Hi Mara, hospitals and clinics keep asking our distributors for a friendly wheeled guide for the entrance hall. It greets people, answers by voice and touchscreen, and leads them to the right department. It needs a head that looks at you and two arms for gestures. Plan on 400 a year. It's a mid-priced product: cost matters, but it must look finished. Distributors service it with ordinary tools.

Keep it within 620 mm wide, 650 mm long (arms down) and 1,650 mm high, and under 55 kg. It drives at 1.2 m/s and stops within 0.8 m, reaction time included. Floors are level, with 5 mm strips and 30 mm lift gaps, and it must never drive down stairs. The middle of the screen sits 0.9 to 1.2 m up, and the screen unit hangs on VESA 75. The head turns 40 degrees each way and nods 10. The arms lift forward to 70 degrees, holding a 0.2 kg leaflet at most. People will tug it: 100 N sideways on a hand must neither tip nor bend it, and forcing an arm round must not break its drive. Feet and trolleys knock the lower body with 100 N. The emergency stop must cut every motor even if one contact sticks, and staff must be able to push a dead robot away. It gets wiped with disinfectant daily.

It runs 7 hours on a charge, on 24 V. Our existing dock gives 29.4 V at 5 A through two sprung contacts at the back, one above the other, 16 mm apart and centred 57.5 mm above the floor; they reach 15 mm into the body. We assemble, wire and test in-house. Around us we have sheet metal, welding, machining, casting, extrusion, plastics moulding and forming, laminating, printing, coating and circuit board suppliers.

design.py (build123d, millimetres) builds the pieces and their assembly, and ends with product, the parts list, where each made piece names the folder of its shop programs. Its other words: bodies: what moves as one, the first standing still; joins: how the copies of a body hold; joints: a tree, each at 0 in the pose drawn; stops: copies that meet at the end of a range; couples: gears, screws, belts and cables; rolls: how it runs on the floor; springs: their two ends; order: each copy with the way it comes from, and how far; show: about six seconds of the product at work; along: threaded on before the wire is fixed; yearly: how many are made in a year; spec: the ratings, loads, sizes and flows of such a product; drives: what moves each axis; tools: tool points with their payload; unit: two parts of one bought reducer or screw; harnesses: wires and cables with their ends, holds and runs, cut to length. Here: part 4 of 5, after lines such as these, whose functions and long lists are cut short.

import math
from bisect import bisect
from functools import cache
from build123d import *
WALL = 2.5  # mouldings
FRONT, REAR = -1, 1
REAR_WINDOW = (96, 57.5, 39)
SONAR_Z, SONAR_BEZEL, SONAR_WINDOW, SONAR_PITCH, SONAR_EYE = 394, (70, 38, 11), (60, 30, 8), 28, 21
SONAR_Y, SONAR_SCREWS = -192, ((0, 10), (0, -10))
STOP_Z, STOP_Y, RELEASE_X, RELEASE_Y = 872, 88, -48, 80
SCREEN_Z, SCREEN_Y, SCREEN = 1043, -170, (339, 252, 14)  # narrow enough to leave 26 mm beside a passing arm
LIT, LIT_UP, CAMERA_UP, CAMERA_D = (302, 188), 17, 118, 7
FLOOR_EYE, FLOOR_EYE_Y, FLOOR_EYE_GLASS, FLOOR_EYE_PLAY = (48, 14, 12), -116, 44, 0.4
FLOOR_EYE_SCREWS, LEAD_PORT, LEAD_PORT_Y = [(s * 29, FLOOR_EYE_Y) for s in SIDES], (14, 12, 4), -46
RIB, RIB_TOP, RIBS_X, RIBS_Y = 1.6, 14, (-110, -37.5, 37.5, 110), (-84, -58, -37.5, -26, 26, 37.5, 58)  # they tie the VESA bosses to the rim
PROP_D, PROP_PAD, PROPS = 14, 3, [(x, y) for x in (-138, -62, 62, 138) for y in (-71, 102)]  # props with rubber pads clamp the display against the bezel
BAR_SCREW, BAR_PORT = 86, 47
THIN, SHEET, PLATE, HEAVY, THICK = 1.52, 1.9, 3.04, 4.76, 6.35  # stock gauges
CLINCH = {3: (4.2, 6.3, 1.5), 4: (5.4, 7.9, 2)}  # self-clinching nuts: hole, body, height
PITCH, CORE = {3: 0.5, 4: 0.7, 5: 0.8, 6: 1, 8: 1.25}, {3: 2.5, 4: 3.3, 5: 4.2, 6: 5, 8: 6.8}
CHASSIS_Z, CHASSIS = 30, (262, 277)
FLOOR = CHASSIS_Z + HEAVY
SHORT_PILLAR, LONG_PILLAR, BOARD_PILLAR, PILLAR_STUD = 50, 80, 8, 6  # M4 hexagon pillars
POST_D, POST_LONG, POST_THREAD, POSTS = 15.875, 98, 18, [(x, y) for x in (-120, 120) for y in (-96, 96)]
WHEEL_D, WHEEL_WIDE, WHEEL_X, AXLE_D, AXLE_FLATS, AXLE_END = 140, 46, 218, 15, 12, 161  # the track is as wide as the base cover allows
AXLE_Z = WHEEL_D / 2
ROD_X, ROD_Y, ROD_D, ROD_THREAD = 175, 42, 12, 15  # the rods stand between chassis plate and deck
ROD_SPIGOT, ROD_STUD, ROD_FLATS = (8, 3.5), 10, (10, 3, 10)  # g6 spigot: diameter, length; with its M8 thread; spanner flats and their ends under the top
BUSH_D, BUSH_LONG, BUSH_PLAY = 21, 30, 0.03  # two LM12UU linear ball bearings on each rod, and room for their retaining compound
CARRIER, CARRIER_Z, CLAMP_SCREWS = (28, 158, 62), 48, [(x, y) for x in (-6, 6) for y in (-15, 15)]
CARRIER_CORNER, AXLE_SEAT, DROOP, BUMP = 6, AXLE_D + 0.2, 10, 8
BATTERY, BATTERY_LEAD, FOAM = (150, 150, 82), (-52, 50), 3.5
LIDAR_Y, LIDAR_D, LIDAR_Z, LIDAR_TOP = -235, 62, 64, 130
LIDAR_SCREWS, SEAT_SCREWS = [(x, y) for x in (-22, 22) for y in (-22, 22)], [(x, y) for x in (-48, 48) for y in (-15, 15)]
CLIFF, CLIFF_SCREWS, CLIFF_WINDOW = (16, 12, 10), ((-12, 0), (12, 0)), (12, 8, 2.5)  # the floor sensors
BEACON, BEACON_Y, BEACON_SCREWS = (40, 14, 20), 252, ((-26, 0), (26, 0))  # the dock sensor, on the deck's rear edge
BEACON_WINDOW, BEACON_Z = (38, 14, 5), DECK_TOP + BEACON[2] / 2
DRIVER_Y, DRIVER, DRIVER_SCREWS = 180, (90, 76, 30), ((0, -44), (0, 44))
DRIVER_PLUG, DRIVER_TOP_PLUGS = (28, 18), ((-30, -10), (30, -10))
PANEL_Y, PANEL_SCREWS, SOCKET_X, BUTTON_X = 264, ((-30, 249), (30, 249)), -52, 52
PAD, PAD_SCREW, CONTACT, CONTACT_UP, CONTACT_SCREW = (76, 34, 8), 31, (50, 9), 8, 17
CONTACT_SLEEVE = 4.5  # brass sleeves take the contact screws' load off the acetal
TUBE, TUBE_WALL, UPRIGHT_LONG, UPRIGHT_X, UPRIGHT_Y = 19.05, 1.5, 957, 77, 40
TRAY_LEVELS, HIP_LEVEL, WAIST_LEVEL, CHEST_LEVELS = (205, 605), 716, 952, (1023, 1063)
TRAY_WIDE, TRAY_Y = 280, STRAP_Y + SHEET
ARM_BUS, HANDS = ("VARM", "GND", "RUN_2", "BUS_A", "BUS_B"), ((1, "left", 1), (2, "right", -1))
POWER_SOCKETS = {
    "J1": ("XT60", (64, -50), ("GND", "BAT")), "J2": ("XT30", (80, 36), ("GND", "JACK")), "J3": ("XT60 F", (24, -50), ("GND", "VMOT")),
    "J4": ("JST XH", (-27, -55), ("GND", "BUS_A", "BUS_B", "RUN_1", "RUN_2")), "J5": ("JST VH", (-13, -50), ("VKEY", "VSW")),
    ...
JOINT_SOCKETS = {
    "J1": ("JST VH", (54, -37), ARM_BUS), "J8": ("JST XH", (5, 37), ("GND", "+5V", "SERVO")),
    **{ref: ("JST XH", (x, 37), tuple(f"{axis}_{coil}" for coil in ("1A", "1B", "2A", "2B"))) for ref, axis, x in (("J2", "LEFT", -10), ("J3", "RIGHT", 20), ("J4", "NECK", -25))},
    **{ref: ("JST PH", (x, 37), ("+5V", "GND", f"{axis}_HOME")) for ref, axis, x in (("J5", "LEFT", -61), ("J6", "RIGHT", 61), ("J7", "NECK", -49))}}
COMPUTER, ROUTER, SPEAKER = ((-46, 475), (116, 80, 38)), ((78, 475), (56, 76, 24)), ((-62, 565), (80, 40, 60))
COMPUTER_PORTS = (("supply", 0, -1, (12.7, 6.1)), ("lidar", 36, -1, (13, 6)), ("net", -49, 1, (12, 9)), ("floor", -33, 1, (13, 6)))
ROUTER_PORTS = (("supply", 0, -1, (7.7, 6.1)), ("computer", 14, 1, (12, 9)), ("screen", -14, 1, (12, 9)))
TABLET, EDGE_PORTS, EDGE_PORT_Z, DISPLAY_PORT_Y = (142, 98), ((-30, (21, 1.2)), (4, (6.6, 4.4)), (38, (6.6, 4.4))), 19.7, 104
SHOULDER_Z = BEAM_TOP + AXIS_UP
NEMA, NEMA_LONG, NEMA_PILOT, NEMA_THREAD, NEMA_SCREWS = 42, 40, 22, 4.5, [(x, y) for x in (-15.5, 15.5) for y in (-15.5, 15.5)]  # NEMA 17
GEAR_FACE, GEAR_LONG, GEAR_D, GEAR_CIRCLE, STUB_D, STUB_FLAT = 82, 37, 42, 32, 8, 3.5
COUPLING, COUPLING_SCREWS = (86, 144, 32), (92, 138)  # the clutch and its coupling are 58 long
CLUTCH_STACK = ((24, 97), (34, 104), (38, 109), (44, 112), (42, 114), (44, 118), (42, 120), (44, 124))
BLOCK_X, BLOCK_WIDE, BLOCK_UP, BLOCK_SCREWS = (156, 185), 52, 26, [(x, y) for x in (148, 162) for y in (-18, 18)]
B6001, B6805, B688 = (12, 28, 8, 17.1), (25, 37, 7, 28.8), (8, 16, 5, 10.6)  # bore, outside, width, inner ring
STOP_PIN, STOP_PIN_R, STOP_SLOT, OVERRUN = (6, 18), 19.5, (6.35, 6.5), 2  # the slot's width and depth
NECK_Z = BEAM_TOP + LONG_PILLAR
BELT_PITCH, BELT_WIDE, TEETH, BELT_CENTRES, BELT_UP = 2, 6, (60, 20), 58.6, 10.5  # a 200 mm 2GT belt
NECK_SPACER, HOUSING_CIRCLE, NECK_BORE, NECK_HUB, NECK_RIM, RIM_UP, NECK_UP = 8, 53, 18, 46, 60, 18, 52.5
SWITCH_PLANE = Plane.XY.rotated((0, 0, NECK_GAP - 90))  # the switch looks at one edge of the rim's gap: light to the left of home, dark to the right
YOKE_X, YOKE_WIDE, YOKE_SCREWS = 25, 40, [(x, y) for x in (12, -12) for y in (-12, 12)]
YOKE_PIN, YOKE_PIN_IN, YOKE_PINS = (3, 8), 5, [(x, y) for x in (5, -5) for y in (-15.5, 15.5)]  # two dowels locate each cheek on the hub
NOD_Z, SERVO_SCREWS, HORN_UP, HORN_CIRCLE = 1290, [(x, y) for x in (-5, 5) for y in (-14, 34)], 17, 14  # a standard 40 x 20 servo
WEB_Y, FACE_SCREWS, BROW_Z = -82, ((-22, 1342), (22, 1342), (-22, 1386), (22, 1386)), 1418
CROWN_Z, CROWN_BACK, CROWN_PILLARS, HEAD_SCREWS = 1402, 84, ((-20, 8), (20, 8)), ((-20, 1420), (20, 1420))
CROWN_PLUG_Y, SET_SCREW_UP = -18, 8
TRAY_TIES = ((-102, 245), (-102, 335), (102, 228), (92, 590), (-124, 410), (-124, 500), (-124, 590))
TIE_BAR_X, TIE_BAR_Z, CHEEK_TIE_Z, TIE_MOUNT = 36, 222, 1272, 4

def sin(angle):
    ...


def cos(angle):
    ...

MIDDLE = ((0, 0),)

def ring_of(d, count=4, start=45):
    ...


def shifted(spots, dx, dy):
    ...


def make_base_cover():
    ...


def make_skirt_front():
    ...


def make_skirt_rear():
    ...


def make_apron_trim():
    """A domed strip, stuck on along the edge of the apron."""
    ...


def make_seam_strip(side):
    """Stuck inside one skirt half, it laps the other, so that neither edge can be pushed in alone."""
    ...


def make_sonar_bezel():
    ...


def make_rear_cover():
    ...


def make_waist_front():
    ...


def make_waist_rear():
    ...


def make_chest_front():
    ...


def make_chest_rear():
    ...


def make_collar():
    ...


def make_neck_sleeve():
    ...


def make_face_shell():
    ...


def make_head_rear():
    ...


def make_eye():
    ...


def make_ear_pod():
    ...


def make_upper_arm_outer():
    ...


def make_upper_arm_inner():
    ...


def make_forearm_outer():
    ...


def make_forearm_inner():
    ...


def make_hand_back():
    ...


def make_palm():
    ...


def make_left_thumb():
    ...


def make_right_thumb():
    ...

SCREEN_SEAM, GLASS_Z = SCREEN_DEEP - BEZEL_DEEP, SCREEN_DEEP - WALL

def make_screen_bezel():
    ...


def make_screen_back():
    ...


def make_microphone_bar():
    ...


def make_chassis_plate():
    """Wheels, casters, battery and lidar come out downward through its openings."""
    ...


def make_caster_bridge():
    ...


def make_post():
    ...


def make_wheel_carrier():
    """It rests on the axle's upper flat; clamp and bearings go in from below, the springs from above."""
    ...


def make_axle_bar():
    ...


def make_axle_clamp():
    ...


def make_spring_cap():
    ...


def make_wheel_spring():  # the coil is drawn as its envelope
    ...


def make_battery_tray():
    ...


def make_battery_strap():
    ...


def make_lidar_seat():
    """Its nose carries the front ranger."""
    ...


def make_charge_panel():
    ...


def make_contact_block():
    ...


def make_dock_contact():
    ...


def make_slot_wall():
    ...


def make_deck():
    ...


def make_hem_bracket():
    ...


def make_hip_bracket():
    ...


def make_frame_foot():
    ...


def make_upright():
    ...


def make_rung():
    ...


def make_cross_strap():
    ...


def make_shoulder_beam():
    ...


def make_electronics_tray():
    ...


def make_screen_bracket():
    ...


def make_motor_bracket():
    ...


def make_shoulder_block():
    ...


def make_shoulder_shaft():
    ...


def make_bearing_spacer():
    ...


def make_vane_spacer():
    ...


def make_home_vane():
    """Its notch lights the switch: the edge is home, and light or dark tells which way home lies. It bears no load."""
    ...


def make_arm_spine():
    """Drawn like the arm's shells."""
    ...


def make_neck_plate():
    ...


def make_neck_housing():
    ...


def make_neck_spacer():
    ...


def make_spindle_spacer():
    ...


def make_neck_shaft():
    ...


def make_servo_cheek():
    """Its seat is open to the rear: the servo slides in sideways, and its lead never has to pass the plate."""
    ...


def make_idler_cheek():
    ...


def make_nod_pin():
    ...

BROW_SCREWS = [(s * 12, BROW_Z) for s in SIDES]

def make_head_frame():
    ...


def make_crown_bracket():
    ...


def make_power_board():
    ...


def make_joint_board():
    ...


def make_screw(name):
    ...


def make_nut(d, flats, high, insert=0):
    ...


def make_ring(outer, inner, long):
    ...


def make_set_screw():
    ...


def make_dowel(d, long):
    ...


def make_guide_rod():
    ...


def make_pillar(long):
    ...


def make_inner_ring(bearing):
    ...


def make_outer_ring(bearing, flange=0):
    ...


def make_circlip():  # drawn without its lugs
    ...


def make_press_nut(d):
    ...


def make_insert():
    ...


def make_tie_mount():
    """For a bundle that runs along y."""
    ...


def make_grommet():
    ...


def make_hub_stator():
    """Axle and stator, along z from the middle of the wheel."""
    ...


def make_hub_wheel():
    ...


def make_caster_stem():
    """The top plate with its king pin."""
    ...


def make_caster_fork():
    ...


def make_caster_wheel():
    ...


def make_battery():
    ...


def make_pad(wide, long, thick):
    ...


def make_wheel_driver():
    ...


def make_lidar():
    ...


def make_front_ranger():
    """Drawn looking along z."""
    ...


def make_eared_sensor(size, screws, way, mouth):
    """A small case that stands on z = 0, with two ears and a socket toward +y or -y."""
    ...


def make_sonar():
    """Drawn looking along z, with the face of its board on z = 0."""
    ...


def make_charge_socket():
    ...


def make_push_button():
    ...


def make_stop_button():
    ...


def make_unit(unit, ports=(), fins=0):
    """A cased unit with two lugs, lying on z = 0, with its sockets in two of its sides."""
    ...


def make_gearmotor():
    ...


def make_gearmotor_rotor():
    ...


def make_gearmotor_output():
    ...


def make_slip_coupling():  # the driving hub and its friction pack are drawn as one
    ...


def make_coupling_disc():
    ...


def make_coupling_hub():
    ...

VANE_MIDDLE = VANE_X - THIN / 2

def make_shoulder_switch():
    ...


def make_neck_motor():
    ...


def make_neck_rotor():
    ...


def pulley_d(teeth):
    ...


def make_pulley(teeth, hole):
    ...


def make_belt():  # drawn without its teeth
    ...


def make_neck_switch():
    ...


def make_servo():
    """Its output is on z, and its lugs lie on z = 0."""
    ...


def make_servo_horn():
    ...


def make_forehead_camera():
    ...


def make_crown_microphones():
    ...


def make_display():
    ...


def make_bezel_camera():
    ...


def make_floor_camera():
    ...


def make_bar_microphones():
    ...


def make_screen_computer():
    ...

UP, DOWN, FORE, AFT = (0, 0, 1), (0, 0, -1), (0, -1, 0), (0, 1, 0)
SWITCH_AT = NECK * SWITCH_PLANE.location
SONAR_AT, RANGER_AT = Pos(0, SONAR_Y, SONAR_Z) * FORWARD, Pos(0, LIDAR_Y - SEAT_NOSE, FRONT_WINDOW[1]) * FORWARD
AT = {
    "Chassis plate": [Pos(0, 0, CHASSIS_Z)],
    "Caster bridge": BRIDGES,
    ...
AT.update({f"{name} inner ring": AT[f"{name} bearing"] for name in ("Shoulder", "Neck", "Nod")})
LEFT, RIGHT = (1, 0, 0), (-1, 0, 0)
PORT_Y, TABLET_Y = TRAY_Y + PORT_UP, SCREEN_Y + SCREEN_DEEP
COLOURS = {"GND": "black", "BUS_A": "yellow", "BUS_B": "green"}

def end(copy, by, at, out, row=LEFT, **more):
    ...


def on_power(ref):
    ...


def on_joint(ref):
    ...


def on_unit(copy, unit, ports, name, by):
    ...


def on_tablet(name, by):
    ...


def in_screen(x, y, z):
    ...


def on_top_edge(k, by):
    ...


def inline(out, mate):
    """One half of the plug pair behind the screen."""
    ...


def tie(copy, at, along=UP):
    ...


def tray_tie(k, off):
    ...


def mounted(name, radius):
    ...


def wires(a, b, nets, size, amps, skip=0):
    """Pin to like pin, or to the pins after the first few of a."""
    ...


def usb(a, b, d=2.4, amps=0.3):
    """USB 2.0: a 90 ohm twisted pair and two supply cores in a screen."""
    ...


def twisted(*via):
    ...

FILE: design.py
def sleeved(*via):
    return {"via": list(via), "cover": "braid"}


def wheel_lead(k, hand, s):
    """The phases go by way of the power board, the sensor wires straight to the driver."""
    ref = f"J{14 + k}"
    _, (x, _), nets = POWER_SOCKETS[ref]
    pins = zip(nets, ("motor.1", "driver.1", "motor.2", "driver.2", "driver.3", "motor.3"), ("yellow", "yellow", "green", "green", "blue", "blue"))
    phases = [[net, f"board.{n}", pin, f"AWG18 {colour} silicone", 5] for n, (net, pin, colour) in enumerate(pins, 1)]
    sensors = zip(("5V", "0V", "HALL_U", "HALL_V", "HALL_W", "ENC_A", "ENC_B"), ("red", "black", "yellow", "green", "blue", "white", "grey"))
    rise = ([230, [84, 106, 62], [54, 122, 96], [44, 130, 134], "bar", 95, [60, 118, 264]] if s > 0 else
            [300, [-84, 100, 60], [-30, 106, 66], [18, 116, 90], [33, 124, 134], "bar", 80, [45, 108, 260]])
    return {"name": f"{hand.title()} wheel lead", "after": "@tray",
            "ends": {"motor": end(f"Hub stator-{k}", "lead", (s * AXLE_END, 0, AXLE_Z), (-s, 0, 0), UP), "board": on_power(ref),
                     "driver": end("Wheel driver-1", "Mini-Fit 2x5", (s * DRIVER_PLUG[0], DRIVER_Y - DRIVER[1] / 2, FLOOR + DRIVER_PLUG[1]), FORE, after="Wheel driver-1")},
            "holds": {"floor": mounted(f"{hand} wheel", 3.5), "bar": tie("Tie bar-1", (TIE_BAR_X + 8, 120 + 9 * s, TIE_BAR_Z))},
            "runs": [sleeved("motor", 125, [s * 122, 10, 66], "floor"), sleeved("floor", 110, [s * 70, 102, 48], [s * 38, 108, 52], "driver"), sleeved("floor", *rise, "board")],
            "wires": phases + [[f"{hand.upper()}_{net}", f"motor.{n}", f"driver.{n}", f"AWG26 {colour} flex", 0.05] for n, (net, colour) in enumerate(sensors, 4)]}


def axis_loom(name, refs, motor, switch, runs):
    """A stepper and its home switch."""
    return {"name": name, "after": "Joint board-1",
            "ends": {"motor": motor, "switch": switch, "out": on_joint(refs[0]), "in": on_joint(refs[1])}, "runs": runs,
            "wires": wires("out", "motor", JOINT_SOCKETS[refs[0]][2], "AWG24", 1.2) + wires("in", "switch", JOINT_SOCKETS[refs[1]][2], "AWG26", 0.03)}


def shoulder_loom(k, hand, s):
    motor_x = s * (GEAR_FACE - GEAR_LONG - NEMA_LONG + 4.5)
    return axis_loom(
        f"{hand.title()} shoulder loom", (f"J{1 + k}", f"J{4 + k}"), end(f"Gearmotor-{k}", "JST PH 4", (motor_x, NEMA / 2 + 6, SHOULDER_Z), AFT, UP),
        end(f"Shoulder switch-{k}", "JST PH 3", (s * (VANE_MIDDLE - 6), 0, SHOULDER_Z + BLOCK_UP + 4.5), (-s, 0, 0), AFT),
        [twisted("motor", 105, [s * 12, 65, 1124], [s * 15 - 4, 88, 1098], "out"), twisted("switch", 200, [s * 108, 8, 1165], [s * 72, 48, 1150], [s * 62, 88, 1100], "in")])


def floor_socket(k):
    return (AT["Floor sensor"][k - 1] * Pos(0, CLIFF[1] / 2, CLIFF[2] / 2)).position


DRIVER_TOPS = [(x, DRIVER_Y + y, FLOOR + DRIVER[2]) for x, y in DRIVER_TOP_PLUGS]
BESIDE_FRAME = UPRIGHT_X + TUBE / 2 + 3.5
HARNESSES = [
    *[wheel_lead(*hand) for hand in HANDS],
    {"name": "Battery lead", "after": "@tray",
     "ends": {"pack": end("Battery-1", "lead", (BATTERY_LEAD[0], BATTERY[1] / 2, CHASSIS_Z + BATTERY_LEAD[1]), AFT), "board": on_power("J1")},
     "holds": {"bar": tie("Tie bar-2", (-45, 114, TIE_BAR_Z))},
     "runs": [["pack", 190, [-48, 118, 93], [-43, 130, 134], "bar", 85, [-57, 122, 258], "board"]],
     "wires": wires("pack", "board", POWER_SOCKETS["J1"][2], "AWG14 silicone", 13)},
    {"name": "Wheel supply", "after": "@tray",
     "ends": {"driver": end("Wheel driver-1", "XT60", DRIVER_TOPS[0], UP), "board": on_power("J3")},
     "holds": {"bar": tie("Tie bar-2", (-27, 124, TIE_BAR_Z))},
     "runs": [["driver", 165, [-28, 136, 134], "bar", 80, [-25, 120, 262], "board"]],
     "wires": wires("board", "driver", POWER_SOCKETS["J3"][2], "AWG14 silicone", 10)},
    {"name": "Charge lead", "after": "@tray",
     "ends": {"jack": end("Charge socket-1", "solder", (SOCKET_X, PANEL_Y - 13, REAR_WINDOW[1]), FORE, pitch=3.5, after="@charge unit"), "cord": on_power("J2"), "dock": on_power("J13"),
              **{name: end(f"Contact screw-{k}", "ring M3", (CONTACT_SCREW, PANEL_Y, REAR_WINDOW[1] + s * CONTACT_UP), RIGHT, FORE, after="@charge unit")
                 for name, k, s in (("plus", 1, 1), ("minus", 3, -1))}},
     "holds": {"side": mounted("charge", 3), "bar": tie("Tie bar-2", (-43, 132, TIE_BAR_Z))},
     "runs": [["plus", 110, [-8, 250, 66], [-42, 228, 62], "side"], ["minus", 110, [-8, 250, 50], [-42, 228, 52], "side"], ["jack", 65, "side"],
              ["side", 200, [-50, 158, 80], [-39, 145, 134], "bar", 180, [-72, 134, 280], [-82, 112, 350], "cord"], ["bar", 175, [-52, 136, 284], [-66, 112, 350], "dock"]],
     "wires": [["DOCK", "plus.1", "dock.2", "AWG18 red silicone", 5], ["GND", "minus.1", "dock.1", "AWG18 black silicone", 5],
               *wires("jack", "cord", POWER_SOCKETS["J2"][2], "AWG18 silicone", 5)]},
    {"name": "Base controls", "after": "@tray",
     "ends": {"button": end("Power button-1", "solder", (BUTTON_X, PANEL_Y - 28, REAR_WINDOW[1]), FORE, UP, pitch=5, after="@charge unit"), "key": on_power("J5"),
              "driver": end("Wheel driver-1", "JST XH 5", DRIVER_TOPS[1], UP), "bus": on_power("J4"),
              "beacon": end("Dock sensor-1", "JST PH 4", (0, BEACON_Y - BEACON[1] / 2, BEACON_Z), FORE), "dock": on_power("J14")},
     "holds": {"side": mounted("button", 2), "bar": tie("Tie bar-1", (28.5, 116, TIE_BAR_Z))},
     "runs": [["button", 60, "side", 200, [49, 152, 76], [41, 144, 134], "bar", 75, [16, 102, 264], "key"], twisted("driver", 175, [29, 138, 134], "bar", 75, [27, 98, 260], "bus"),
              twisted("beacon", 175, [8, 190, 152], [22, 132, 184], "bar", 175, [32, 118, 290], [66, 102, 342], "dock")],
     "wires": [*wires("key", "button", POWER_SOCKETS["J5"][2], "AWG20", 3), *wires("bus", "driver", POWER_SOCKETS["J4"][2], "AWG24", 0.05),
               *wires("dock", "beacon", POWER_SOCKETS["J14"][2], "AWG26", 0.03)]},
    {"name": "Lidar lead", "after": "@tray",
     "ends": {"lidar": end("Lidar-1", "JST GH 4", (0, LIDAR_Y + LIDAR_D / 2 + 1, LIDAR_Z + 10), AFT, after="@lidar unit"),
              "computer": on_unit("Navigation computer-1", COMPUTER, COMPUTER_PORTS, "lidar", "USB-A")},
     "holds": {"frame": mounted("lidar", 2), "low": tray_tie(0, 2.5), "high": tray_tie(1, 2.5)},
     "runs": [["lidar", 240, [-3, -152, 80], [-7, -132, 134], [-36, -100, 170], "frame", 210, [-60, 50, 170], [-90, 78, 196], "low", 95, "high", 85, "computer"]],
     "cables": [{"kind": "USB cable", "d": 3.5, "from": "lidar", "to": "computer", "amps": 0.5}]},

    {"name": "Range sensors", "after": "@tray",
     "ends": {"ranger": end("Front ranger-1", "JST PH 3", RANGER_AT.position, AFT, after="@lidar unit"), "low": on_power("J6"),
              **{hand: end(f"Floor sensor-{k}", "JST PH 3", floor_socket(k), AFT, after="@lidar unit") for k, hand, s in HANDS},
              "sonar": end("Sonar-1", "JST PH 4", (0, SONAR_Y + 8, SONAR_Z), AFT), "high": on_power("J7")},
     "holds": {"floor": mounted("ranger", 2.2), "frame": mounted("range", 2.6), "tray": tray_tie(2, 3)},
     "runs": [twisted("ranger", 80, "floor"), *[twisted(hand, 120 - 5 * s, [s * 62, -214, 45], [s * 38, -199, 48], "floor") for _, hand, s in HANDS],
              sleeved("floor", 250, [9, -140, 72], [8, -132, 134], [36, -100, 166], "frame"), twisted("sonar", 315, [10, -140, 370], [50, -110, 215], "frame"),
              sleeved("frame", 190, [60, 50, 168], [90, 72, 190], "tray"), twisted("tray", 135, [98, 84, 280], [84, 98, 316], "low"), twisted("tray", 140, [106, 72, 290], [92, 90, 332], "high")],
     "wires": [*[wire for k, name in enumerate(("ranger", "left", "right")) for wire in wires("low", name, POWER_SOCKETS["J6"][2][3 * k:3 * k + 3], "AWG26", 0.04, 3 * k)],
               *wires("high", "sonar", POWER_SOCKETS["J7"][2], "AWG26", 0.02)]},
    {"name": "Rear floor sensors", "after": "@tray",
     "ends": {**{hand: end(f"Floor sensor-{k + 2}", "JST PH 3", floor_socket(k + 2), FORE, after="@charge unit") for k, hand, _ in HANDS}, "board": on_power("J17")},
     "holds": {"driver": mounted("rear floor", 1.8), "bar": tie("Tie bar-1", (TIE_BAR_X + 6, 92, TIE_BAR_Z))},
     "runs": [*[twisted(hand, 115, [s * 55, 204, 66], [s * 20, 200, 71], "driver") for _, hand, s in HANDS], twisted("driver", 195, [14, 148, 92], [32, 146, 134], "bar", 60, "board")],
     "wires": [wire for k, hand, _ in HANDS for wire in wires("board", hand, POWER_SOCKETS["J17"][2][3 * k - 3:3 * k], "AWG26", 0.04, 3 * k - 3)]},
    {"name": "Floor camera lead", "after": "@tray",
     "ends": {"computer": on_unit("Navigation computer-1", COMPUTER, COMPUTER_PORTS, "floor", "USB-A"), "socket": inline(AFT, "Floor camera tail.plug")},
     "holds": {**{f"u{k}": tie("Upright-2", (UPRIGHT_X - TUBE / 2 - 2, UPRIGHT_Y, z)) for k, z in enumerate((695, 830))},
               "strap": mounted("camera", 1.5)},
     "runs": [["computer", 190, [10, 68, 625], "u0", 137, "u1", 170, "strap", 75, "socket"]], "cables": usb("computer", "socket", 3, 0.4)},
    {"name": "Floor camera tail", "after": "Floor camera-1",
     "ends": {"camera": end("Floor camera-1", "lead", in_screen(0, FLOOR_EYE_Y + FLOOR_EYE[1] / 2, RIB_TOP + 3), UP), "plug": inline(FORE, "Floor camera lead.socket")},
     "runs": [["camera", 115, in_screen(0, -66, RIB_TOP + 3), in_screen(0, LEAD_PORT_Y, 0), "plug"]], "cables": usb("camera", "plug", amps=0.4)},
    {"name": "Computer supply", "after": "@tray",
     "ends": {"board": on_power("J8"), "computer": on_unit("Navigation computer-1", COMPUTER, COMPUTER_PORTS, "supply", "JST XH 4")},
     "runs": [twisted("board", 85, [-27, 92, 392], "computer")], "wires": wires("board", "computer", POWER_SOCKETS["J8"][2], "AWG22", 1.6)},
    {"name": "Router supply", "after": "@tray",
     "ends": {"board": on_power("J9"), "router": on_unit("Router-1", ROUTER, ROUTER_PORTS, "supply", "JST XH 2")},
     "runs": [twisted("board", 80, [65, 90, 394], "router")], "wires": wires("board", "router", POWER_SOCKETS["J9"][2], "AWG22", 0.4)},
    {"name": "Patch lead", "after": "@tray",
     "ends": {"computer": on_unit("Navigation computer-1", COMPUTER, COMPUTER_PORTS, "net", "RJ45"), "router": on_unit("Router-1", ROUTER, ROUTER_PORTS, "computer", "RJ45")},
     "runs": [["computer", 115, [33, PORT_Y, 574], "router"]], "cables": [{"kind": "Cat6", "d": 4, "from": "computer", "to": "router"}]},
    {"name": "Screen network", "after": "@tray",
     "ends": {"router": on_unit("Router-1", ROUTER, ROUTER_PORTS, "screen", "RJ45"), "screen": on_tablet("net", "RJ45")},
     "holds": {"tray": tray_tie(3, 3), **{f"u{k}": tie("Upright-2", (BESIDE_FRAME - 1, UPRIGHT_Y, z)) for k, z in enumerate((680, 775, 880))}},
     "runs": [["router", 59, "tray", 105, [TRAY_TIES[3][0], TRAY_Y + 14, TRAY_LEVELS[1] + 20],  # its slack bows clear of the cut edges of tray and hip straps
               "u0", 97, [BESIDE_FRAME + 8, UPRIGHT_Y, HIP_LEVEL + 10], "u1", 107, "u2", 325, [84, 16, 950], [40, 22, 1010], [16, -10, 1044], [16, -53, 1042], "screen"]],
     "cables": [{"kind": "Cat6", "d": 4, "from": "router", "to": "screen"}]},
    {"name": "Trunk", "after": "@tray",
     "ends": {"feed": on_power("J10"), "arms": on_power("J11"), "loop": on_power("J12"), "joints": on_joint("J1"),
              "screen": on_tablet("supply", "JST XH 2"), "sound": on_tablet("sound", "JST PH 2"),
              "speaker": end("Loudspeaker-1", "lead", (SPEAKER[0][0] - 28, PORT_Y, SPEAKER[0][1] + SPEAKER[1][1] / 2), UP),
              "stop": end("Stop button-1", "screw", (0, STOP_Y + WALL - 32, STOP_Z), FORE, UP, pitch=4.5),
              "release": end("Release button-1", "screw", (RELEASE_X, RELEASE_Y + WALL - 28, STOP_Z), FORE, UP, pitch=5)},
     "holds": {**{f"t{k}": tray_tie(3 + k, 3.5) for k in (1, 2, 3)}, **{f"u{k}": tie("Upright-4", (-BESIDE_FRAME, UPRIGHT_Y, z)) for k, z in enumerate((680, 760, 835, 925))}},
     "runs": [twisted("feed", 105, [-78, 90, 378], [-116, 76, 378], "t1"), twisted("arms", 140, [-64, 104, 386], [-116, 84, 380], "t1"), twisted("loop", 160, [-64, 92, 342], [-116, 76, 354], "t1"),
              sleeved("t1", 92, "t2", 92, "t3", 108, [-118, TRAY_Y + 6, 618], "u0", 82, "u1", 77, "u2", 92, "u3"),
              twisted("speaker", 105, "u0"), twisted("u2", 215, [-86, 18, 872], [-50, -20, 880], [-6, 8, 874], "stop"), twisted("u2", 125, [-88, 22, 862], [-66, 12, 866], [-50, 30, 871], "release"),
              twisted("u3", 145, [-93, 48, 976], [-84, 78, 994], [-66, 94, 1002], "joints"),
              twisted("u3", 305, [-84, 18, 970], [-36, 24, 1018], [-17, -8, 1041], [-17, -53, 1040], "screen"),
              twisted("u3", 315, [-84, 12, 962], [-22, 22, 1004], [-6, -8, 1037], [-4, -53, 1038], "sound")],
     "wires": [*wires("feed", "screen", POWER_SOCKETS["J10"][2], "AWG22", 2.4), *wires("arms", "joints", ARM_BUS[:3], "AWG22", 2),
               *wires("loop", "stop", POWER_SOCKETS["J12"][2][:4], "AWG24", 0.05), *wires("loop", "release", POWER_SOCKETS["J12"][2][5:], "AWG24", 0.05, 5),
               *wires("sound", "speaker", ("SPK+", "SPK-"), "AWG24", 1.1)],
     "cables": [{"kind": "2x0.34 twisted pair cable", "d": 3.2, "from": "arms", "to": "joints",
                 "cores": [[net, str(pin), str(pin), COLOURS[net], 0.05] for pin, net in enumerate(ARM_BUS[3:], 4)]}]},
    *[shoulder_loom(*hand) for hand in HANDS],
    axis_loom("Neck loom", ("J4", "J7"), end("Neck motor-1", "JST PH 4", (NEMA / 2 + 6, BELT_CENTRES, NECK_Z - NEMA_LONG + 4.5), LEFT, AFT),
              end("Neck switch-1", "JST PH 3", (SWITCH_AT * Pos(NECK_RIM / 2 + 7.5, 0, RIM_UP - 3)).position, tuple(SWITCH_PLANE.x_dir), tuple(SWITCH_PLANE.y_dir)),
              [twisted("motor", 100, [44, 70, 1140], [28, 88, 1098], "out"), twisted("switch", 215, [58, -14, 1194], [58, 55, 1162], [49, 89, 1100], "in")]),
    {"name": "Servo lead", "after": "Nod servo-1",
     "ends": {"servo": end("Nod servo-1", "lead", (3, 2, NOD_Z - 10), DOWN, AFT), "board": on_joint("J8")},
     "holds": {"beam": mounted("servo", 1.8)},
     "runs": [twisted("servo", 218, [2, 3, 1225], [1, 3, 1155], [0, 12, 1116], "beam", 62, [-3, 84, 1096], "board")], "wires": wires("board", "servo", JOINT_SOCKETS["J8"][2], "AWG24 flex", 1)},
    {"name": "Head lead", "after": "@crown",
     "ends": {"hub": end("Crown microphones-1", "JST GH 4", (-7, CROWN_PLUG_Y, CROWN_Z + LONG_PILLAR - 5), DOWN), "screen": on_tablet("head", "JST PH 4")},
     "holds": {"crown": mounted("crown", 1.4), "cheek": tie("Idler cheek-1", (PLATE + 2 - YOKE_X, 0, CHEEK_TIE_Z)),
               "strap": mounted("head", 1.4)},
     "runs": [["hub", 142, [-6, -32, 1398], "crown", 140, [-16, -30, 1322], [-17, -10, 1291], "cheek", 235, [-4, -2, 1234], [-3, -3, 1155], [0, -20, 1100], "strap", 115, [0, -58, 1048], [-14, -94, 1066], "screen"]], "cables": usb("hub", "screen", 2.8)},
    {"name": "Forehead camera lead", "after": "@crown",
     "ends": {"camera": end("Forehead camera-1", "JST GH 4", (0, WEB_Y, BROW_Z), AFT), "hub": end("Crown microphones-1", "JST GH 4", (7, CROWN_PLUG_Y, CROWN_Z + LONG_PILLAR - 5), DOWN)},
     "runs": [["camera", 100, [5, -36, 1430], "hub"]], "cables": usb("camera", "hub")},
    {"name": "Display lead", "after": "Screen computer-1",
     "ends": {"display": end("Display-1", "FFC 40", in_screen(EDGE_PORTS[0][0], DISPLAY_PORT_Y, GLASS_Z - 7), DOWN), "computer": on_top_edge(0, "FFC 40")},
     "runs": [["display", 74, "computer"]], "cables": [{"kind": "FFC 40-way 0.5 pitch", "from": "display", "to": "computer"}]},
    {"name": "Bezel camera lead", "after": "Screen computer-1",
     "ends": {"camera": end("Bezel camera-1", "lead", in_screen(0, CAMERA_UP, GLASS_Z - 4), AFT), "computer": on_top_edge(1, "JST GH 4")},
     "runs": [["camera", 85, in_screen(12, 90, 12), "computer"]], "cables": usb("camera", "computer")},
    {"name": "Microphone lead", "after": "Screen computer-1",
     "ends": {"array": end("Bar microphones-1", "lead", (AT["Bar microphones"][0] * Pos(-BAR_PORT, 0, 3)).position, (0, cos(45), -sin(45))), "computer": on_top_edge(2, "JST GH 4")},
     "runs": [["array", 90, in_screen(BAR_PORT, SCREEN[1] / 2 - 2, SCREEN_SEAM / 2), "computer"]], "cables": usb("array", "computer")},
]


# ---------------------------------------------------------------- pieces
SCREWS = {
    "Bridge screw": "ISO7380 M5x8", "Rod screw": "ISO7380 M6x16", "Clamp screw": "ISO4762 M5x25", "Strap screw": "ISO7380 M4x8",
    "Unit screw": "ISO7380 M4x6", "Lidar screw": "ISO4762 M3x8", "Seat screw": "ISO7380 M4x6", "Contact screw": "ISO7380 M3x12",
    "Cover screw": "ISO7380 M4x10", "Post screw": "ISO7380 M8x20", "Wall screw": "ISO7380 M3x8", "Hem screw": "ISO7380 M3x6",
    "Bracket screw": "ISO7380 M4x6", "Board screw": "ISO7380 M4x6", "Motor foot screw": "ISO7380 M4x8", "Motor screw": "ISO4762 M3x8",
    "Block screw": "ISO4762 M5x16", "Switch screw": "ISO4762 M3x8", "Flange screw": "ISO7380 M4x12", "Arm screw": "TAPPING 3.5x16",
    "Neck screw": "ISO7380 M4x10", "Skirt screw": "ISO10642 M4x10", "Small tapping screw": "TAPPING 2.9x9.5", "Rear cover screw": "ISO10642 M3x8",
    "Waist screw": "ISO7380 M4x8", "Chest screw": "ISO7380 M4x8", "Screen screw": "ISO7380 M4x8", "Bezel screw": "TAPPING 3.5x9.5",
    "Yoke screw": "ISO4762 M4x12", "Servo screw": "ISO4762 M3x8", "Nod screw": "ISO4762 M4x30", "Camera screw": "ISO4762 M3x8",
    "Face screw": "TAPPING 3.5x13", "Brow screw": "TAPPING 3.5x16", "Head screw": "ISO7380 M4x8", "Bay screw": "ISO7380 M5x8",
    "Panel screw": "ISO7380 M4x10", "Ranger screw": "ISO7380 M3x6", "Stepper screw": "ISO4762 M3x6", "Sensor screw": "ISO7380 M3x6",
    "Caster screw": "ISO7380 M4x6", "Axle bar screw": "ISO4762 M6x16",
}
WHITE, BLACK, POWDER = "white plastic", "#1e1e20 plastic", "dark grey paint"
S235, DC01, AL6061, AL5052 = "mild steel S235", "steel DC01", "aluminium 6061-T6", "aluminium 5052-H32"
CASTER = "swivel castor 63 mm, polyurethane, top plate 50 x 50"
HUB_MOTOR = "brushless hub motor 5.5 inch 24 V 100 W, 3 N m rated, 8 N m peak, with Hall sensors, encoder and two sealed bearings"
GEARMOTOR = "NEMA 17 stepper motor 24 V 1.2 A 0.4 N m with planetary gearbox 20:1"
LAP_STRIP = "flat PVC strip 24 x 2 with tape along one edge, from the roll"
CLUTCH = "friction slip clutch 5.5 N m with Oldham coupling, 44 x 58, D-bores 8 mm"
STEPPER = "NEMA 17 stepper motor 24 V 1.2 A 0.4 N m"
SERVO = "metal-geared serial bus servo 5 V 2.5 N m, 250:1, with position and load feedback and a torque limit"


def threads(d, spots, z0, z1, male=False, pitch=None):
    return [{"male": male, "d": d, "pitch": pitch or PITCH[d], "from": [x, y, z0], "to": [x, y, z1]} for x, y in spots]


def pillar_threads(long):
    return threads(4, MIDDLE, 0, -PILLAR_STUD, True) + threads(4, MIDDLE, long, long - min(long - 1, 10))


def set_threads(outside, inside, *heights):
    return [{"male": False, "d": 3, "pitch": PITCH[3], "from": [0, outside, z], "to": [0, inside, z]} for z in heights]


PIECES = {
    "Chassis plate": {"folder": "chassis_plate", "material": S235, "finish": POWDER},
    "Caster bridge": {"folder": "caster_bridge", "material": S235, "finish": "zinc steel"},
    "Wheel carrier": {"folder": "wheel_carrier", "material": AL6061, "finish": "aluminium"},
    "Axle bar": {"folder": "axle_bar", "material": S235, "finish": "zinc steel"},
    "Axle clamp": {"folder": "axle_clamp", "material": S235, "finish": "zinc steel"},
    "Wheel spring": {"folder": "wheel_spring", "material": "spring steel", "finish": "steel"},
    "Spring cap": {"folder": "spring_cap", "material": AL6061, "finish": "aluminium"},
    "Battery tray": {"folder": "battery_tray", "material": DC01, "finish": "zinc steel"},
    "Battery strap": {"folder": "battery_strap", "material": DC01, "finish": "zinc steel"},
    "Lidar seat": {"folder": "lidar_seat", "material": DC01, "finish": "zinc steel"},
    "Charge panel": {"folder": "charge_panel", "material": DC01, "finish": POWDER},
    "Contact block": {"folder": "contact_block", "material": "acetal (POM)", "finish": BLACK},
    "Dock contact": {"folder": "dock_contact", "material": "brass C260", "finish": "nickel"},
    "Base cover": {"folder": "base_cover", "material": "ABS", "finish": WHITE},
    "Post": {"folder": "post", "material": AL6061, "finish": "aluminium"},
    "Deck": {"folder": "deck", "material": S235, "finish": POWDER},
    "Slot wall": {"folder": "slot_wall", "material": DC01, "finish": "grey paint"},
    "Hem bracket": {"folder": "hem_bracket", "material": DC01, "finish": "zinc steel"},
    "Frame foot": {"folder": "frame_foot", "material": S235, "finish": POWDER},
    "Upright": {"folder": "upright", "material": S235, "finish": POWDER},
    "Rung": {"folder": "rung", "material": S235, "finish": POWDER},
    "Cross strap": {"folder": "cross_strap", "material": S235, "finish": POWDER},
    "Shoulder beam": {"folder": "shoulder_beam", "material": S235, "finish": POWDER},
    "Hip bracket": {"folder": "hip_bracket", "material": DC01, "finish": "zinc steel"},
    "Electronics tray": {"folder": "electronics_tray", "material": DC01, "finish": "zinc steel"},
    "Power board": {"folder": "power_board", "material": "FR4", "finish": "green plastic"},
    "Joint board": {"folder": "joint_board", "material": "FR4", "finish": "green plastic"},
    "Motor bracket": {"folder": "motor_bracket", "material": DC01, "finish": "zinc steel"},
    "Shoulder block": {"folder": "shoulder_block", "material": AL6061, "finish": "aluminium"},
    "Bearing spacer": {"folder": "bearing_spacer", "material": "stainless steel 303", "finish": "stainless steel"},
    "Shoulder shaft": {"folder": "shoulder_shaft", "material": "alloy steel 42CrMo4", "finish": "blackened steel"},  # bar bought hardened and tempered
    "Vane spacer": {"folder": "vane_spacer", "material": "stainless steel 303", "finish": "stainless steel"},
    "Home vane": {"folder": "home_vane", "material": DC01, "finish": "zinc steel"},
    "Arm spine": {"folder": "arm_spine", "material": AL5052, "finish": "aluminium"},
    "Upper arm outer": {"folder": "upper_arm_outer", "material": "ABS", "finish": WHITE},
    "Upper arm inner": {"folder": "upper_arm_inner", "material": "ABS", "finish": WHITE},
    "Forearm outer": {"folder": "forearm_outer", "material": "ABS", "finish": WHITE},
    "Forearm inner": {"folder": "forearm_inner", "material": "ABS", "finish": WHITE},
    "Hand back": {"folder": "hand_back", "material": "ABS", "finish": WHITE},
    "Palm": {"folder": "palm", "material": "ABS", "finish": WHITE},
    "Left thumb": {"folder": "left_thumb", "material": "ABS", "finish": WHITE},
    "Right thumb": {"folder": "right_thumb", "material": "ABS", "finish": WHITE},
    "Neck plate": {"folder": "neck_plate", "material": S235, "finish": "zinc steel"},
    "Neck housing": {"folder": "neck_housing", "material": AL6061, "finish": "aluminium"},
    "Neck spacer": {"folder": "neck_spacer", "material": AL6061, "finish": "aluminium"},
    "Spindle spacer": {"folder": "spindle_spacer", "material": AL6061, "finish": "aluminium"},
    "Neck shaft": {"folder": "neck_shaft", "material": AL6061, "finish": "aluminium"},
    "Skirt front": {"folder": "skirt_front", "material": "ABS", "finish": WHITE},
    "Skirt rear": {"folder": "skirt_rear", "material": "ABS", "finish": WHITE},
    "Sonar bezel": {"folder": "sonar_bezel", "material": "ABS", "finish": WHITE},
    "Rear cover": {"folder": "rear_cover", "material": "ABS", "finish": WHITE},
    "Waist front": {"folder": "waist_front", "material": "ABS", "finish": BLACK},
    "Waist rear": {"folder": "waist_rear", "material": "ABS", "finish": BLACK},
    "Chest front": {"folder": "chest_front", "material": "ABS", "finish": WHITE},
    "Chest rear": {"folder": "chest_rear", "material": "ABS", "finish": WHITE},
    "Collar": {"folder": "collar", "material": "ABS", "finish": BLACK},
    "Screen bracket": {"folder": "screen_bracket", "material": DC01, "finish": "zinc steel"},
    "Screen back": {"folder": "screen_back", "material": "ABS", "finish": WHITE},
    "Screen bezel": {"folder": "screen_bezel", "material": "ABS", "finish": WHITE},
    "Microphone bar": {"folder": "microphone_bar", "material": "ABS", "finish": WHITE},
    "Neck sleeve": {"folder": "neck_sleeve", "material": "ABS", "finish": WHITE},
    "Servo cheek": {"folder": "servo_cheek", "material": S235, "finish": "zinc steel"},
    "Idler cheek": {"folder": "idler_cheek", "material": S235, "finish": "zinc steel"},
    "Nod pin": {"folder": "nod_pin", "material": "stainless steel 303", "finish": "stainless steel"},
    "Head frame": {"folder": "head_frame", "material": AL5052, "finish": "aluminium"},
    "Crown bracket": {"folder": "crown_bracket", "material": AL5052, "finish": "aluminium"},
    "Face shell": {"folder": "face_shell", "material": "ABS", "finish": WHITE},
    "Head rear": {"folder": "head_rear", "material": "ABS", "finish": WHITE},
    "Eye": {"folder": "eye", "material": "acrylic", "finish": "#0a2450 plastic"},
    "Ear pod": {"folder": "ear_pod", "material": "ABS", "finish": BLACK},
    "Caster stem": {"bought": CASTER, "finish": "zinc steel", "grams": 65},
    "Caster fork": {"bought": CASTER, "finish": "zinc steel", "grams": 85},
    "Caster wheel": {"bought": CASTER, "finish": "grey rubber", "grams": 70},
    "Guide rod": {"bought": "linear shaft 12 g6 x 98, hardened, with spanner flats, one end stepped to 8 g6 and threaded M8, the other tapped M6", "finish": "chrome",
        "material": "hardened shaft steel", "grams": 87,
        "threads": threads(8, MIDDLE, -ROD_SPIGOT[1], -ROD_STUD, True) + threads(6, MIDDLE, POST_LONG, POST_LONG - ROD_THREAD)},
    "Rod nut": {"bought": "ISO4035 M8"},
    "Droop buffer": {"bought": "rubber buffer washer 28 x 3.2 for a 12 mm rod", "finish": "black rubber", "material": "rubber NR", "grams": 2},
    "Carrier bush": {"bought": "linear ball bearing LM12UU", "finish": "steel", "grams": 32},
    "Hub stator": {"bought": HUB_MOTOR, "finish": "steel", "grams": 1150},
    "Hub wheel": {"bought": HUB_MOTOR, "finish": "black rubber", "grams": 1150},
    "Battery": {"bought": "lithium battery pack 24 V 30 Ah with 21700 cells, protection board (BMS 30 A), thermistor and XT60 lead", "finish": "blue plastic", "grams": 3500},
    "Battery pad": {"bought": "self-adhesive foam pad 56 x 130 x 5", "finish": "black rubber", "material": "foam", "grams": 3},
    "Wheel driver": {"bought": "dual hub motor servo driver 24 V 2 x 10 A, RS-485, two stop inputs", "finish": "black paint", "grams": 300},
    "Front ranger": {"bought": "infrared distance sensor 5 V", "finish": "black plastic", "grams": 15},
    "Floor sensor": {"bought": "infrared cliff sensor 5 V", "finish": "black plastic", "grams": 4},
    "Dock sensor": {"bought": "infrared dock beacon receiver with distance sensor 5 V", "finish": "black plastic", "grams": 12},
    "Lidar": {"bought": "time-of-flight lidar sensor 5 V 2 W, 40 m", "finish": "black plastic", "grams": 190,
        "threads": threads(3, LIDAR_SCREWS, 0, 8)},
    "Charge socket": {"bought": "JACK 5.5x2.1"},
    "Socket nut": {"bought": "ISO4035 M8x1"},
    "Contact sleeve": {"bought": "brass spacer 4.5 x 3.2 x 8", "finish": "brass", "material": "brass C360", "grams": 0.5},
    "Power button": {"bought": "latching push button switch 19 mm, 24 V 5 A", "finish": "stainless steel", "grams": 22,
        "threads": threads(19, MIDDLE, 0, -14, True, 1)},
    "Release button": {"bought": "momentary push button switch 19 mm, 24 V 2 A, screw terminals", "finish": "stainless steel", "grams": 22,
        "threads": threads(19, MIDDLE, 0, -14, True, 1)},
    "Button nut": {"bought": "panel nut M19x1", "finish": "nickel", "grams": 3,
        "threads": threads(19, MIDDLE, 0, 3, pitch=1)},
    "Grommet": {"bought": "rubber grommet for a 38 mm hole", "finish": "black rubber", "material": "rubber EPDM", "grams": 5},
    "Tie mount": {"bought": "self-adhesive cable tie mount 12 x 12", "finish": "white plastic", "material": "PA6", "grams": 0.4},
    "Cover pillar": {"bought": "hexagon pillar M4 x 50, male-female", "finish": "zinc steel", "grams": 16,
        "threads": pillar_threads(SHORT_PILLAR)},
    "Long pillar": {"bought": "hexagon pillar M4 x 80, male-female", "finish": "zinc steel", "grams": 26,
        "threads": pillar_threads(LONG_PILLAR)},
    "Tie bar": {"bought": "hexagon pillar M4 x 80, male-female", "finish": "zinc steel", "grams": 26,
        "threads": pillar_threads(LONG_PILLAR)},
    "Board pillar": {"bought": "hexagon pillar M4 x 8, male-female", "finish": "brass", "grams": 3,
        "threads": pillar_threads(BOARD_PILLAR)},
    "Navigation computer": {"bought": "fanless industrial computer 12 V 15 W, 8 GB, 64 GB, with six-axis inertial sensor", "finish": "dark grey paint", "grams": 550},
    "Router": {"bought": "dual-band router 12 V 4 W", "finish": "black plastic", "grams": 110},
    "Loudspeaker": {"bought": "boxed loudspeaker 8 ohm 10 W", "finish": "black plastic", "grams": 180},
    "Gearmotor": {"bought": GEARMOTOR, "finish": "black paint", "grams": 460,
        "threads": threads(3, ring_of(GEAR_CIRCLE), 0, -8)},
    "Gearmotor rotor": {"bought": GEARMOTOR, "finish": "steel", "grams": 60},
    "Gearmotor output": {"bought": GEARMOTOR, "finish": "steel", "grams": 40},
    "Slip coupling": {"bought": CLUTCH, "finish": "steel", "grams": 270,
        "threads": set_threads(CLUTCH_STACK[0][0] / 2, STUB_FLAT, COUPLING_SCREWS[0])},
    "Coupling disc": {"bought": CLUTCH, "finish": "black plastic", "grams": 6},
    "Coupling hub": {"bought": CLUTCH, "finish": "steel", "grams": 78,
        "threads": set_threads(COUPLING[2] / 2, STUB_FLAT, COUPLING_SCREWS[1])},
    "Stop pin": {"bought": "ISO8734 6x18", "finish": "steel"},
    "Yoke pin": {"bought": "ISO8734 3x8", "finish": "steel"},
    "Coupling screw": {"bought": "ISO4026 M3x6"},
    "Shoulder bearing": {"bought": "BEARING 6001"},
    "Shoulder inner ring": {"bought": "BEARING 6001"},
    "Shaft nut": {"bought": "ISO4035 M12x1"},
    "Shoulder switch": {"bought": "slotted optical sensor 5 V, overhung", "finish": "black plastic", "grams": 5},
    "Neck bearing": {"bought": "BEARING 6805"},
    "Neck inner ring": {"bought": "BEARING 6805"},
    "Neck circlip": {"bought": "circlip DIN 471 25 x 1.2", "finish": "blackened steel", "material": "spring steel", "grams": 2, "flexible": True},  # sprung open with pliers
    "Neck pulley": {"bought": "timing pulley 2GT, 60 teeth, bore 25", "finish": "aluminium", "grams": 30,
        "threads": set_threads(pulley_d(TEETH[0]) / 2 + 2, B6805[0] / 2, SET_SCREW_UP)},
    "Motor pulley": {"bought": "timing pulley 2GT, 20 teeth, bore 5", "finish": "aluminium", "grams": 5,
        "threads": set_threads(pulley_d(TEETH[1]) / 2 + 2, 2.5, SET_SCREW_UP)},
    "Set screw": {"bought": "ISO4026 M3x6"},
    "Neck motor": {"bought": STEPPER, "finish": "black paint", "grams": 220,
        "threads": threads(3, NEMA_SCREWS, 0, -NEMA_THREAD)},
    "Neck rotor": {"bought": STEPPER, "finish": "steel", "grams": 60},
    "Neck belt": {"bought": "timing belt 200-2GT-6", "finish": "black rubber", "material": "rubber CR", "grams": 2},
    "Neck switch": {"bought": "slotted optical sensor 5 V, upright", "finish": "black plastic", "grams": 5},
    "Sonar": {"bought": "ultrasonic distance sensor 5 V, twin transducers", "finish": "#26282c plastic", "grams": 18},
    "Front seam strip": {"bought": LAP_STRIP, "finish": WHITE, "material": "PVC", "grams": 8},
    "Rear seam strip": {"bought": LAP_STRIP, "finish": WHITE, "material": "PVC", "grams": 8},
    "Apron trim": {"bought": "self-adhesive domed trim strip 10 x 3.5, from the roll", "finish": "dark grey rubber", "material": "rubber EPDM", "grams": 40},
    "Press nut": {"bought": "broaching nut M3 with a knurled shank, for plastic panels", "finish": "zinc steel", "grams": 0.3,
        "threads": threads(3, MIDDLE, CLINCH[3][2], -0.9)},
    "Clinch nut": {"bought": "CLINCH M4"},
    "Small clinch nut": {"bought": "CLINCH M3"},
    "Stop button": {"bought": "emergency stop button 22 mm, 2 NC, 24 V 3 A, twist release", "finish": "red plastic", "grams": 40,
        "threads": threads(22, MIDDLE, 0, -14, True, 1)},
    "Stop nut": {"bought": "panel nut M22x1", "finish": "black plastic", "grams": 2,
        "threads": threads(22, MIDDLE, 0, 4, pitch=1)},
    "Screen insert": {"bought": "INSERT M4x6"},
    "Display": {"bought": "14 inch 16:10 touch display 6 W", "finish": "#101a58 plastic", "grams": 500},
    "Display pad": {"bought": "self-adhesive rubber pad 16 x 16 x 3.5", "finish": "black rubber", "material": "rubber EPDM", "grams": 1},
    "Bezel camera": {"bought": "USB camera module 8 MP 5 V", "finish": "black plastic", "grams": 5},
    "Floor camera": {"bought": "time-of-flight depth camera, 110 x 90 degrees, 0.2 to 4 m, 30 frames a second, USB 5 V 2 W", "finish": "black plastic", "grams": 20},
    "Bar microphones": {"bought": "linear four-microphone array, USB 5 V", "finish": "dark grey plastic", "grams": 12},
    "Screen computer": {"bought": "Android computer board 12 V 10 W, 8 GB, 64 GB, with amplifier and heat sink", "finish": "green plastic", "grams": 170},
    "Nod servo": {"bought": SERVO, "finish": "black plastic", "grams": 58},
    "Servo horn": {"bought": SERVO, "finish": "aluminium", "grams": 8,
        "threads": threads(3, ring_of(HORN_CIRCLE), HORN_UP, HORN_UP - 5)},
    "Nod bearing": {"bought": "flanged ball bearing F688", "finish": "steel", "grams": 3},
    "Nod inner ring": {"bought": "flanged ball bearing F688", "finish": "steel", "grams": 1},
    "Nod washer": {"bought": "ISO7089 M4"},
    "Nod nut": {"bought": "ISO10511 M4"},
    "Forehead camera": {"bought": "wide-angle pinhole USB camera 5 V", "finish": "black plastic", "grams": 10,
        "threads": threads(3, shifted(BROW_SCREWS, 0, -BROW_Z), 0, 6)},
    "Crown microphones": {"bought": "four-microphone array with USB hub 5 V", "finish": "green plastic", "grams": 15},
    **{name: {"bought": size} for name, size in SCREWS.items()},
    **{name: {"bought": SCREWS[name], "finish": "white paint"} for name in ("Skirt screw", "Rear cover screw")},
}

if __name__ == "__main__":
    assembly = Compound(children=[
        *[at * make_chassis_plate() for at in AT["Chassis plate"]],  # Chassis plate
        *[at * make_caster_bridge() for at in AT["Caster bridge"]],  # Caster bridge
        *[at * make_wheel_carrier() for at in AT["Wheel carrier"]],  # Wheel carrier
        *[at * make_axle_bar() for at in AT["Axle bar"]],  # Axle bar
        *[at * make_axle_clamp() for at in AT["Axle clamp"]],  # Axle clamp
        *[at * make_wheel_spring() for at in AT["Wheel spring"]],  # Wheel spring
        *[at * make_spring_cap() for at in AT["Spring cap"]],  # Spring cap
        *[at * make_battery_tray() for at in AT["Battery tray"]],  # Battery tray
        *[at * make_battery_strap() for at in AT["Battery strap"]],  # Battery strap
        *[at * make_lidar_seat() for at in AT["Lidar seat"]],  # Lidar seat
        *[at * make_charge_panel() for at in AT["Charge panel"]],  # Charge panel
        *[at * make_contact_block() for at in AT["Contact block"]],  # Contact block
        *[at * make_dock_contact() for at in AT["Dock contact"]],  # Dock contact
        *[at * make_base_cover() for at in AT["Base cover"]],  # Base cover
        *[at * make_post() for at in AT["Post"]],  # Post
        *[at * make_deck() for at in AT["Deck"]],  # Deck
        *[at * make_slot_wall() for at in AT["Slot wall"]],  # Slot wall
        *[at * make_hem_bracket() for at in AT["Hem bracket"]],  # Hem bracket
        *[at * make_frame_foot() for at in AT["Frame foot"]],  # Frame foot
        *[at * make_upright() for at in AT["Upright"]],  # Upright
        *[at * make_rung() for at in AT["Rung"]],  # Rung
        *[at * make_cross_strap() for at in AT["Cross strap"]],  # Cross strap
        *[at * make_shoulder_beam() for at in AT["Shoulder beam"]],  # Shoulder beam
        *[at * make_hip_bracket() for at in AT["Hip bracket"]],  # Hip bracket
        *[at * make_electronics_tray() for at in AT["Electronics tray"]],  # Electronics tray
        *[at * make_power_board() for at in AT["Power board"]],  # Power board
        *[at * make_joint_board() for at in AT["Joint board"]],  # Joint board
        *[at * make_motor_bracket() for at in AT["Motor bracket"]],  # Motor bracket
        *[at * make_shoulder_block() for at in AT["Shoulder block"]],  # Shoulder block
        *[at * make_bearing_spacer() for at in AT["Bearing spacer"]],  # Bearing spacer
        *[at * make_shoulder_shaft() for at in AT["Shoulder shaft"]],  # Shoulder shaft
        *[at * make_vane_spacer() for at in AT["Vane spacer"]],  # Vane spacer
        *[at * make_home_vane() for at in AT["Home vane"]],  # Home vane
        *[at * make_arm_spine() for at in AT["Arm spine"]],  # Arm spine
        *[at * make_upper_arm_outer() for at in AT["Upper arm outer"]],  # Upper arm outer
        *[at * make_upper_arm_inner() for at in AT["Upper arm inner"]],  # Upper arm inner
        *[at * make_forearm_outer() for at in AT["Forearm outer"]],  # Forearm outer
        *[at * make_forearm_inner() for at in AT["Forearm inner"]],  # Forearm inner
        *[at * make_hand_back() for at in AT["Hand back"]],  # Hand back
        *[at * make_palm() for at in AT["Palm"]],  # Palm
        *[at * make_left_thumb() for at in AT["Left thumb"]],  # Left thumb
        *[at * make_right_thumb() for at in AT["Right thumb"]],  # Right thumb
        *[at * make_neck_plate() for at in AT["Neck plate"]],  # Neck plate
        *[at * make_neck_housing() for at in AT["Neck housing"]],  # Neck housing
        *[at * make_neck_spacer() for at in AT["Neck spacer"]],  # Neck spacer
        *[at * make_spindle_spacer() for at in AT["Spindle spacer"]],  # Spindle spacer
        *[at * make_neck_shaft() for at in AT["Neck shaft"]],  # Neck shaft
        *[at * make_skirt_front() for at in AT["Skirt front"]],  # Skirt front
        *[at * make_skirt_rear() for at in AT["Skirt rear"]],  # Skirt rear
        *[at * make_sonar_bezel() for at in AT["Sonar bezel"]],  # Sonar bezel
        *[at * make_rear_cover() for at in AT["Rear cover"]],  # Rear cover
        *[at * make_waist_front() for at in AT["Waist front"]],  # Waist front
        *[at * make_waist_rear() for at in AT["Waist rear"]],  # Waist rear
        *[at * make_chest_front() for at in AT["Chest front"]],  # Chest front
        *[at * make_chest_rear() for at in AT["Chest rear"]],  # Chest rear
        *[at * make_collar() for at in AT["Collar"]],  # Collar
        *[at * make_screen_bracket() for at in AT["Screen bracket"]],  # Screen bracket
        *[at * make_screen_back() for at in AT["Screen back"]],  # Screen back
        *[at * make_screen_bezel() for at in AT["Screen bezel"]],  # Screen bezel

        *[at * make_microphone_bar() for at in AT["Microphone bar"]],  # Microphone bar
        *[at * make_neck_sleeve() for at in AT["Neck sleeve"]],  # Neck sleeve
        *[at * make_servo_cheek() for at in AT["Servo cheek"]],  # Servo cheek
        *[at * make_idler_cheek() for at in AT["Idler cheek"]],  # Idler cheek
        *[at * make_nod_pin() for at in AT["Nod pin"]],  # Nod pin
        *[at * make_head_frame() for at in AT["Head frame"]],  # Head frame
        *[at * make_crown_bracket() for at in AT["Crown bracket"]],  # Crown bracket
        *[at * make_face_shell() for at in AT["Face shell"]],  # Face shell
        *[at * make_head_rear() for at in AT["Head rear"]],  # Head rear
        *[at * make_eye() for at in AT["Eye"]],  # Eye
        *[at * make_ear_pod() for at in AT["Ear pod"]],  # Ear pod
        *[at * make_caster_stem() for at in AT["Caster stem"]],  # Caster stem
        *[at * make_caster_fork() for at in AT["Caster fork"]],  # Caster fork
        *[at * make_caster_wheel() for at in AT["Caster wheel"]],  # Caster wheel
        *[at * make_guide_rod() for at in AT["Guide rod"]],  # Guide rod
        *[at * make_nut(8, 13, 4) for at in AT["Rod nut"]],  # Rod nut
        *[at * make_ring(CARRIER[0], ROD_D - 0.3, CARRIER_Z - DROOP - FLOOR) for at in AT["Droop buffer"]],  # Droop buffer
        *[at * make_ring(BUSH_D, ROD_D + 0.06, BUSH_LONG) for at in AT["Carrier bush"]],  # Carrier bush
        *[at * make_hub_stator() for at in AT["Hub stator"]],  # Hub stator
        *[at * make_hub_wheel() for at in AT["Hub wheel"]],  # Hub wheel
        *[at * make_battery() for at in AT["Battery"]],  # Battery
        *[at * make_pad(56, 130, FOAM) for at in AT["Battery pad"]],  # Battery pad
        *[at * make_wheel_driver() for at in AT["Wheel driver"]],  # Wheel driver
        *[at * make_front_ranger() for at in AT["Front ranger"]],  # Front ranger
        *[at * make_eared_sensor(CLIFF, CLIFF_SCREWS, REAR, (8.2, 4.9)) for at in AT["Floor sensor"]],  # Floor sensor
        *[at * make_eared_sensor(BEACON, BEACON_SCREWS, FRONT, (10.2, 4.9)) for at in AT["Dock sensor"]],  # Dock sensor
        *[at * make_lidar() for at in AT["Lidar"]],  # Lidar
        *[at * make_charge_socket() for at in AT["Charge socket"]],  # Charge socket
        *[at * make_nut(8, 13, 4) for at in AT["Socket nut"]],  # Socket nut
        *[at * make_ring(CONTACT_SLEEVE, 3.2, PAD[2]) for at in AT["Contact sleeve"]],  # Contact sleeve
        *[at * make_push_button() for at in AT["Power button"]],  # Power button
        *[at * make_push_button() for at in AT["Release button"]],  # Release button
        *[at * make_nut(19, 22, 3) for at in AT["Button nut"]],  # Button nut
        *[at * make_grommet() for at in AT["Grommet"]],  # Grommet
        *[at * make_tie_mount() for at in AT["Tie mount"]],  # Tie mount
        *[at * make_pillar(SHORT_PILLAR) for at in AT["Cover pillar"]],  # Cover pillar
        *[at * make_pillar(LONG_PILLAR) for at in AT["Long pillar"]],  # Long pillar
        *[at * make_pillar(LONG_PILLAR) for at in AT["Tie bar"]],  # Tie bar
        *[at * make_pillar(BOARD_PILLAR) for at in AT["Board pillar"]],  # Board pillar
        *[at * make_unit(COMPUTER, COMPUTER_PORTS, 11) for at in AT["Navigation computer"]],  # Navigation computer
        *[at * make_unit(ROUTER, ROUTER_PORTS) for at in AT["Router"]],  # Router
        *[at * make_unit(SPEAKER) for at in AT["Loudspeaker"]],  # Loudspeaker
        *[at * make_gearmotor() for at in AT["Gearmotor"]],  # Gearmotor
        *[at * make_gearmotor_rotor() for at in AT["Gearmotor rotor"]],  # Gearmotor rotor
        *[at * make_gearmotor_output() for at in AT["Gearmotor output"]],  # Gearmotor output
        *[at * make_slip_coupling() for at in AT["Slip coupling"]],  # Slip coupling
        *[at * make_coupling_disc() for at in AT["Coupling disc"]],  # Coupling disc
        *[at * make_coupling_hub() for at in AT["Coupling hub"]],  # Coupling hub
        *[at * make_dowel(*STOP_PIN) for at in AT["Stop pin"]],  # Stop pin
        *[at * make_dowel(*YOKE_PIN) for at in AT["Yoke pin"]],  # Yoke pin
        *[at * make_set_screw() for at in AT["Coupling screw"]],  # Coupling screw
        *[at * make_outer_ring(B6001) for at in AT["Shoulder bearing"]],  # Shoulder bearing
        *[at * make_inner_ring(B6001) for at in AT["Shoulder inner ring"]],  # Shoulder inner ring
        *[at * make_nut(12, 18, 6) for at in AT["Shaft nut"]],  # Shaft nut
        *[at * make_shoulder_switch() for at in AT["Shoulder switch"]],  # Shoulder switch
        *[at * make_outer_ring(B6805) for at in AT["Neck bearing"]],  # Neck bearing
        *[at * make_inner_ring(B6805) for at in AT["Neck inner ring"]],  # Neck inner ring
        *[at * make_circlip() for at in AT["Neck circlip"]],  # Neck circlip
        *[at * make_pulley(TEETH[0], B6805[0]) for at in AT["Neck pulley"]],  # Neck pulley
        *[at * make_pulley(TEETH[1], 5) for at in AT["Motor pulley"]],  # Motor pulley
        *[at * make_set_screw() for at in AT["Set screw"]],  # Set screw
        *[at * make_neck_motor() for at in AT["Neck motor"]],  # Neck motor
        *[at * make_neck_rotor() for at in AT["Neck rotor"]],  # Neck rotor
        *[at * make_belt() for at in AT["Neck belt"]],  # Neck belt
        *[at * make_neck_switch() for at in AT["Neck switch"]],  # Neck switch
        *[at * make_sonar() for at in AT["Sonar"]],  # Sonar
        *[at * make_seam_strip(FRONT) for at in AT["Front seam strip"]],  # Front seam strip
        *[at * make_seam_strip(REAR) for at in AT["Rear seam strip"]],  # Rear seam strip
        *[at * make_apron_trim() for at in AT["Apron trim"]],  # Apron trim
        *[at * make_press_nut(3) for at in AT["Press nut"]],  # Press nut
        *[at * make_press_nut(4) for at in AT["Clinch nut"]],  # Clinch nut
        *[at * make_press_nut(3) for at in AT["Small clinch nut"]],  # Small clinch nut
        *[at * make_stop_button() for at in AT["Stop button"]],  # Stop button
        *[at * make_nut(22, 27, 4) for at in AT["Stop nut"]],  # Stop nut
        *[at * make_insert() for at in AT["Screen insert"]],  # Screen insert
        *[at * make_display() for at in AT["Display"]],  # Display
        *[at * make_pad(PROP_D + 2, PROP_D + 2, PROP_PAD) for at in AT["Display pad"]],  # Display pad
        *[at * make_bezel_camera() for at in AT["Bezel camera"]],  # Bezel camera
        *[at * make_floor_camera() for at in AT["Floor camera"]],  # Floor camera
        *[at * make_bar_microphones() for at in AT["Bar microphones"]],  # Bar microphones
        *[at * make_screen_computer() for at in AT["Screen computer"]],  # Screen computer
        *[at * make_servo() for at in AT["Nod servo"]],  # Nod servo
        *[at * make_servo_horn() for at in AT["Servo horn"]],  # Servo horn
        *[at * make_outer_ring(B688, 1) for at in AT["Nod bearing"]],  # Nod bearing
        *[at * make_inner_ring(B688) for at in AT["Nod inner ring"]],  # Nod inner ring
        *[at * make_ring(9, 4.3, 0.8) for at in AT["Nod washer"]],  # Nod washer
        *[at * make_nut(4, 7, 3.2, 1.8) for at in AT["Nod nut"]],  # Nod nut
        *[at * make_forehead_camera() for at in AT["Forehead camera"]],  # Forehead camera
        *[at * make_crown_microphones() for at in AT["Crown microphones"]],  # Crown microphones
        *[at * make_screw(SCREWS["Bridge screw"]) for at in AT["Bridge screw"]],  # Bridge screw
        *[at * make_screw(SCREWS["Caster screw"]) for at in AT["Caster screw"]],  # Caster screw
        *[at * make_screw(SCREWS["Axle bar screw"]) for at in AT["Axle bar screw"]],  # Axle bar screw
        *[at * make_screw(SCREWS["Rod screw"]) for at in AT["Rod screw"]],  # Rod screw
        *[at * make_screw(SCREWS["Clamp screw"]) for at in AT["Clamp screw"]],  # Clamp screw
        *[at * make_screw(SCREWS["Strap screw"]) for at in AT["Strap screw"]],  # Strap screw
        *[at * make_screw(SCREWS["Bay screw"]) for at in AT["Bay screw"]],  # Bay screw
        *[at * make_screw(SCREWS["Unit screw"]) for at in AT["Unit screw"]],  # Unit screw
        *[at * make_screw(SCREWS["Lidar screw"]) for at in AT["Lidar screw"]],  # Lidar screw
        *[at * make_screw(SCREWS["Ranger screw"]) for at in AT["Ranger screw"]],  # Ranger screw
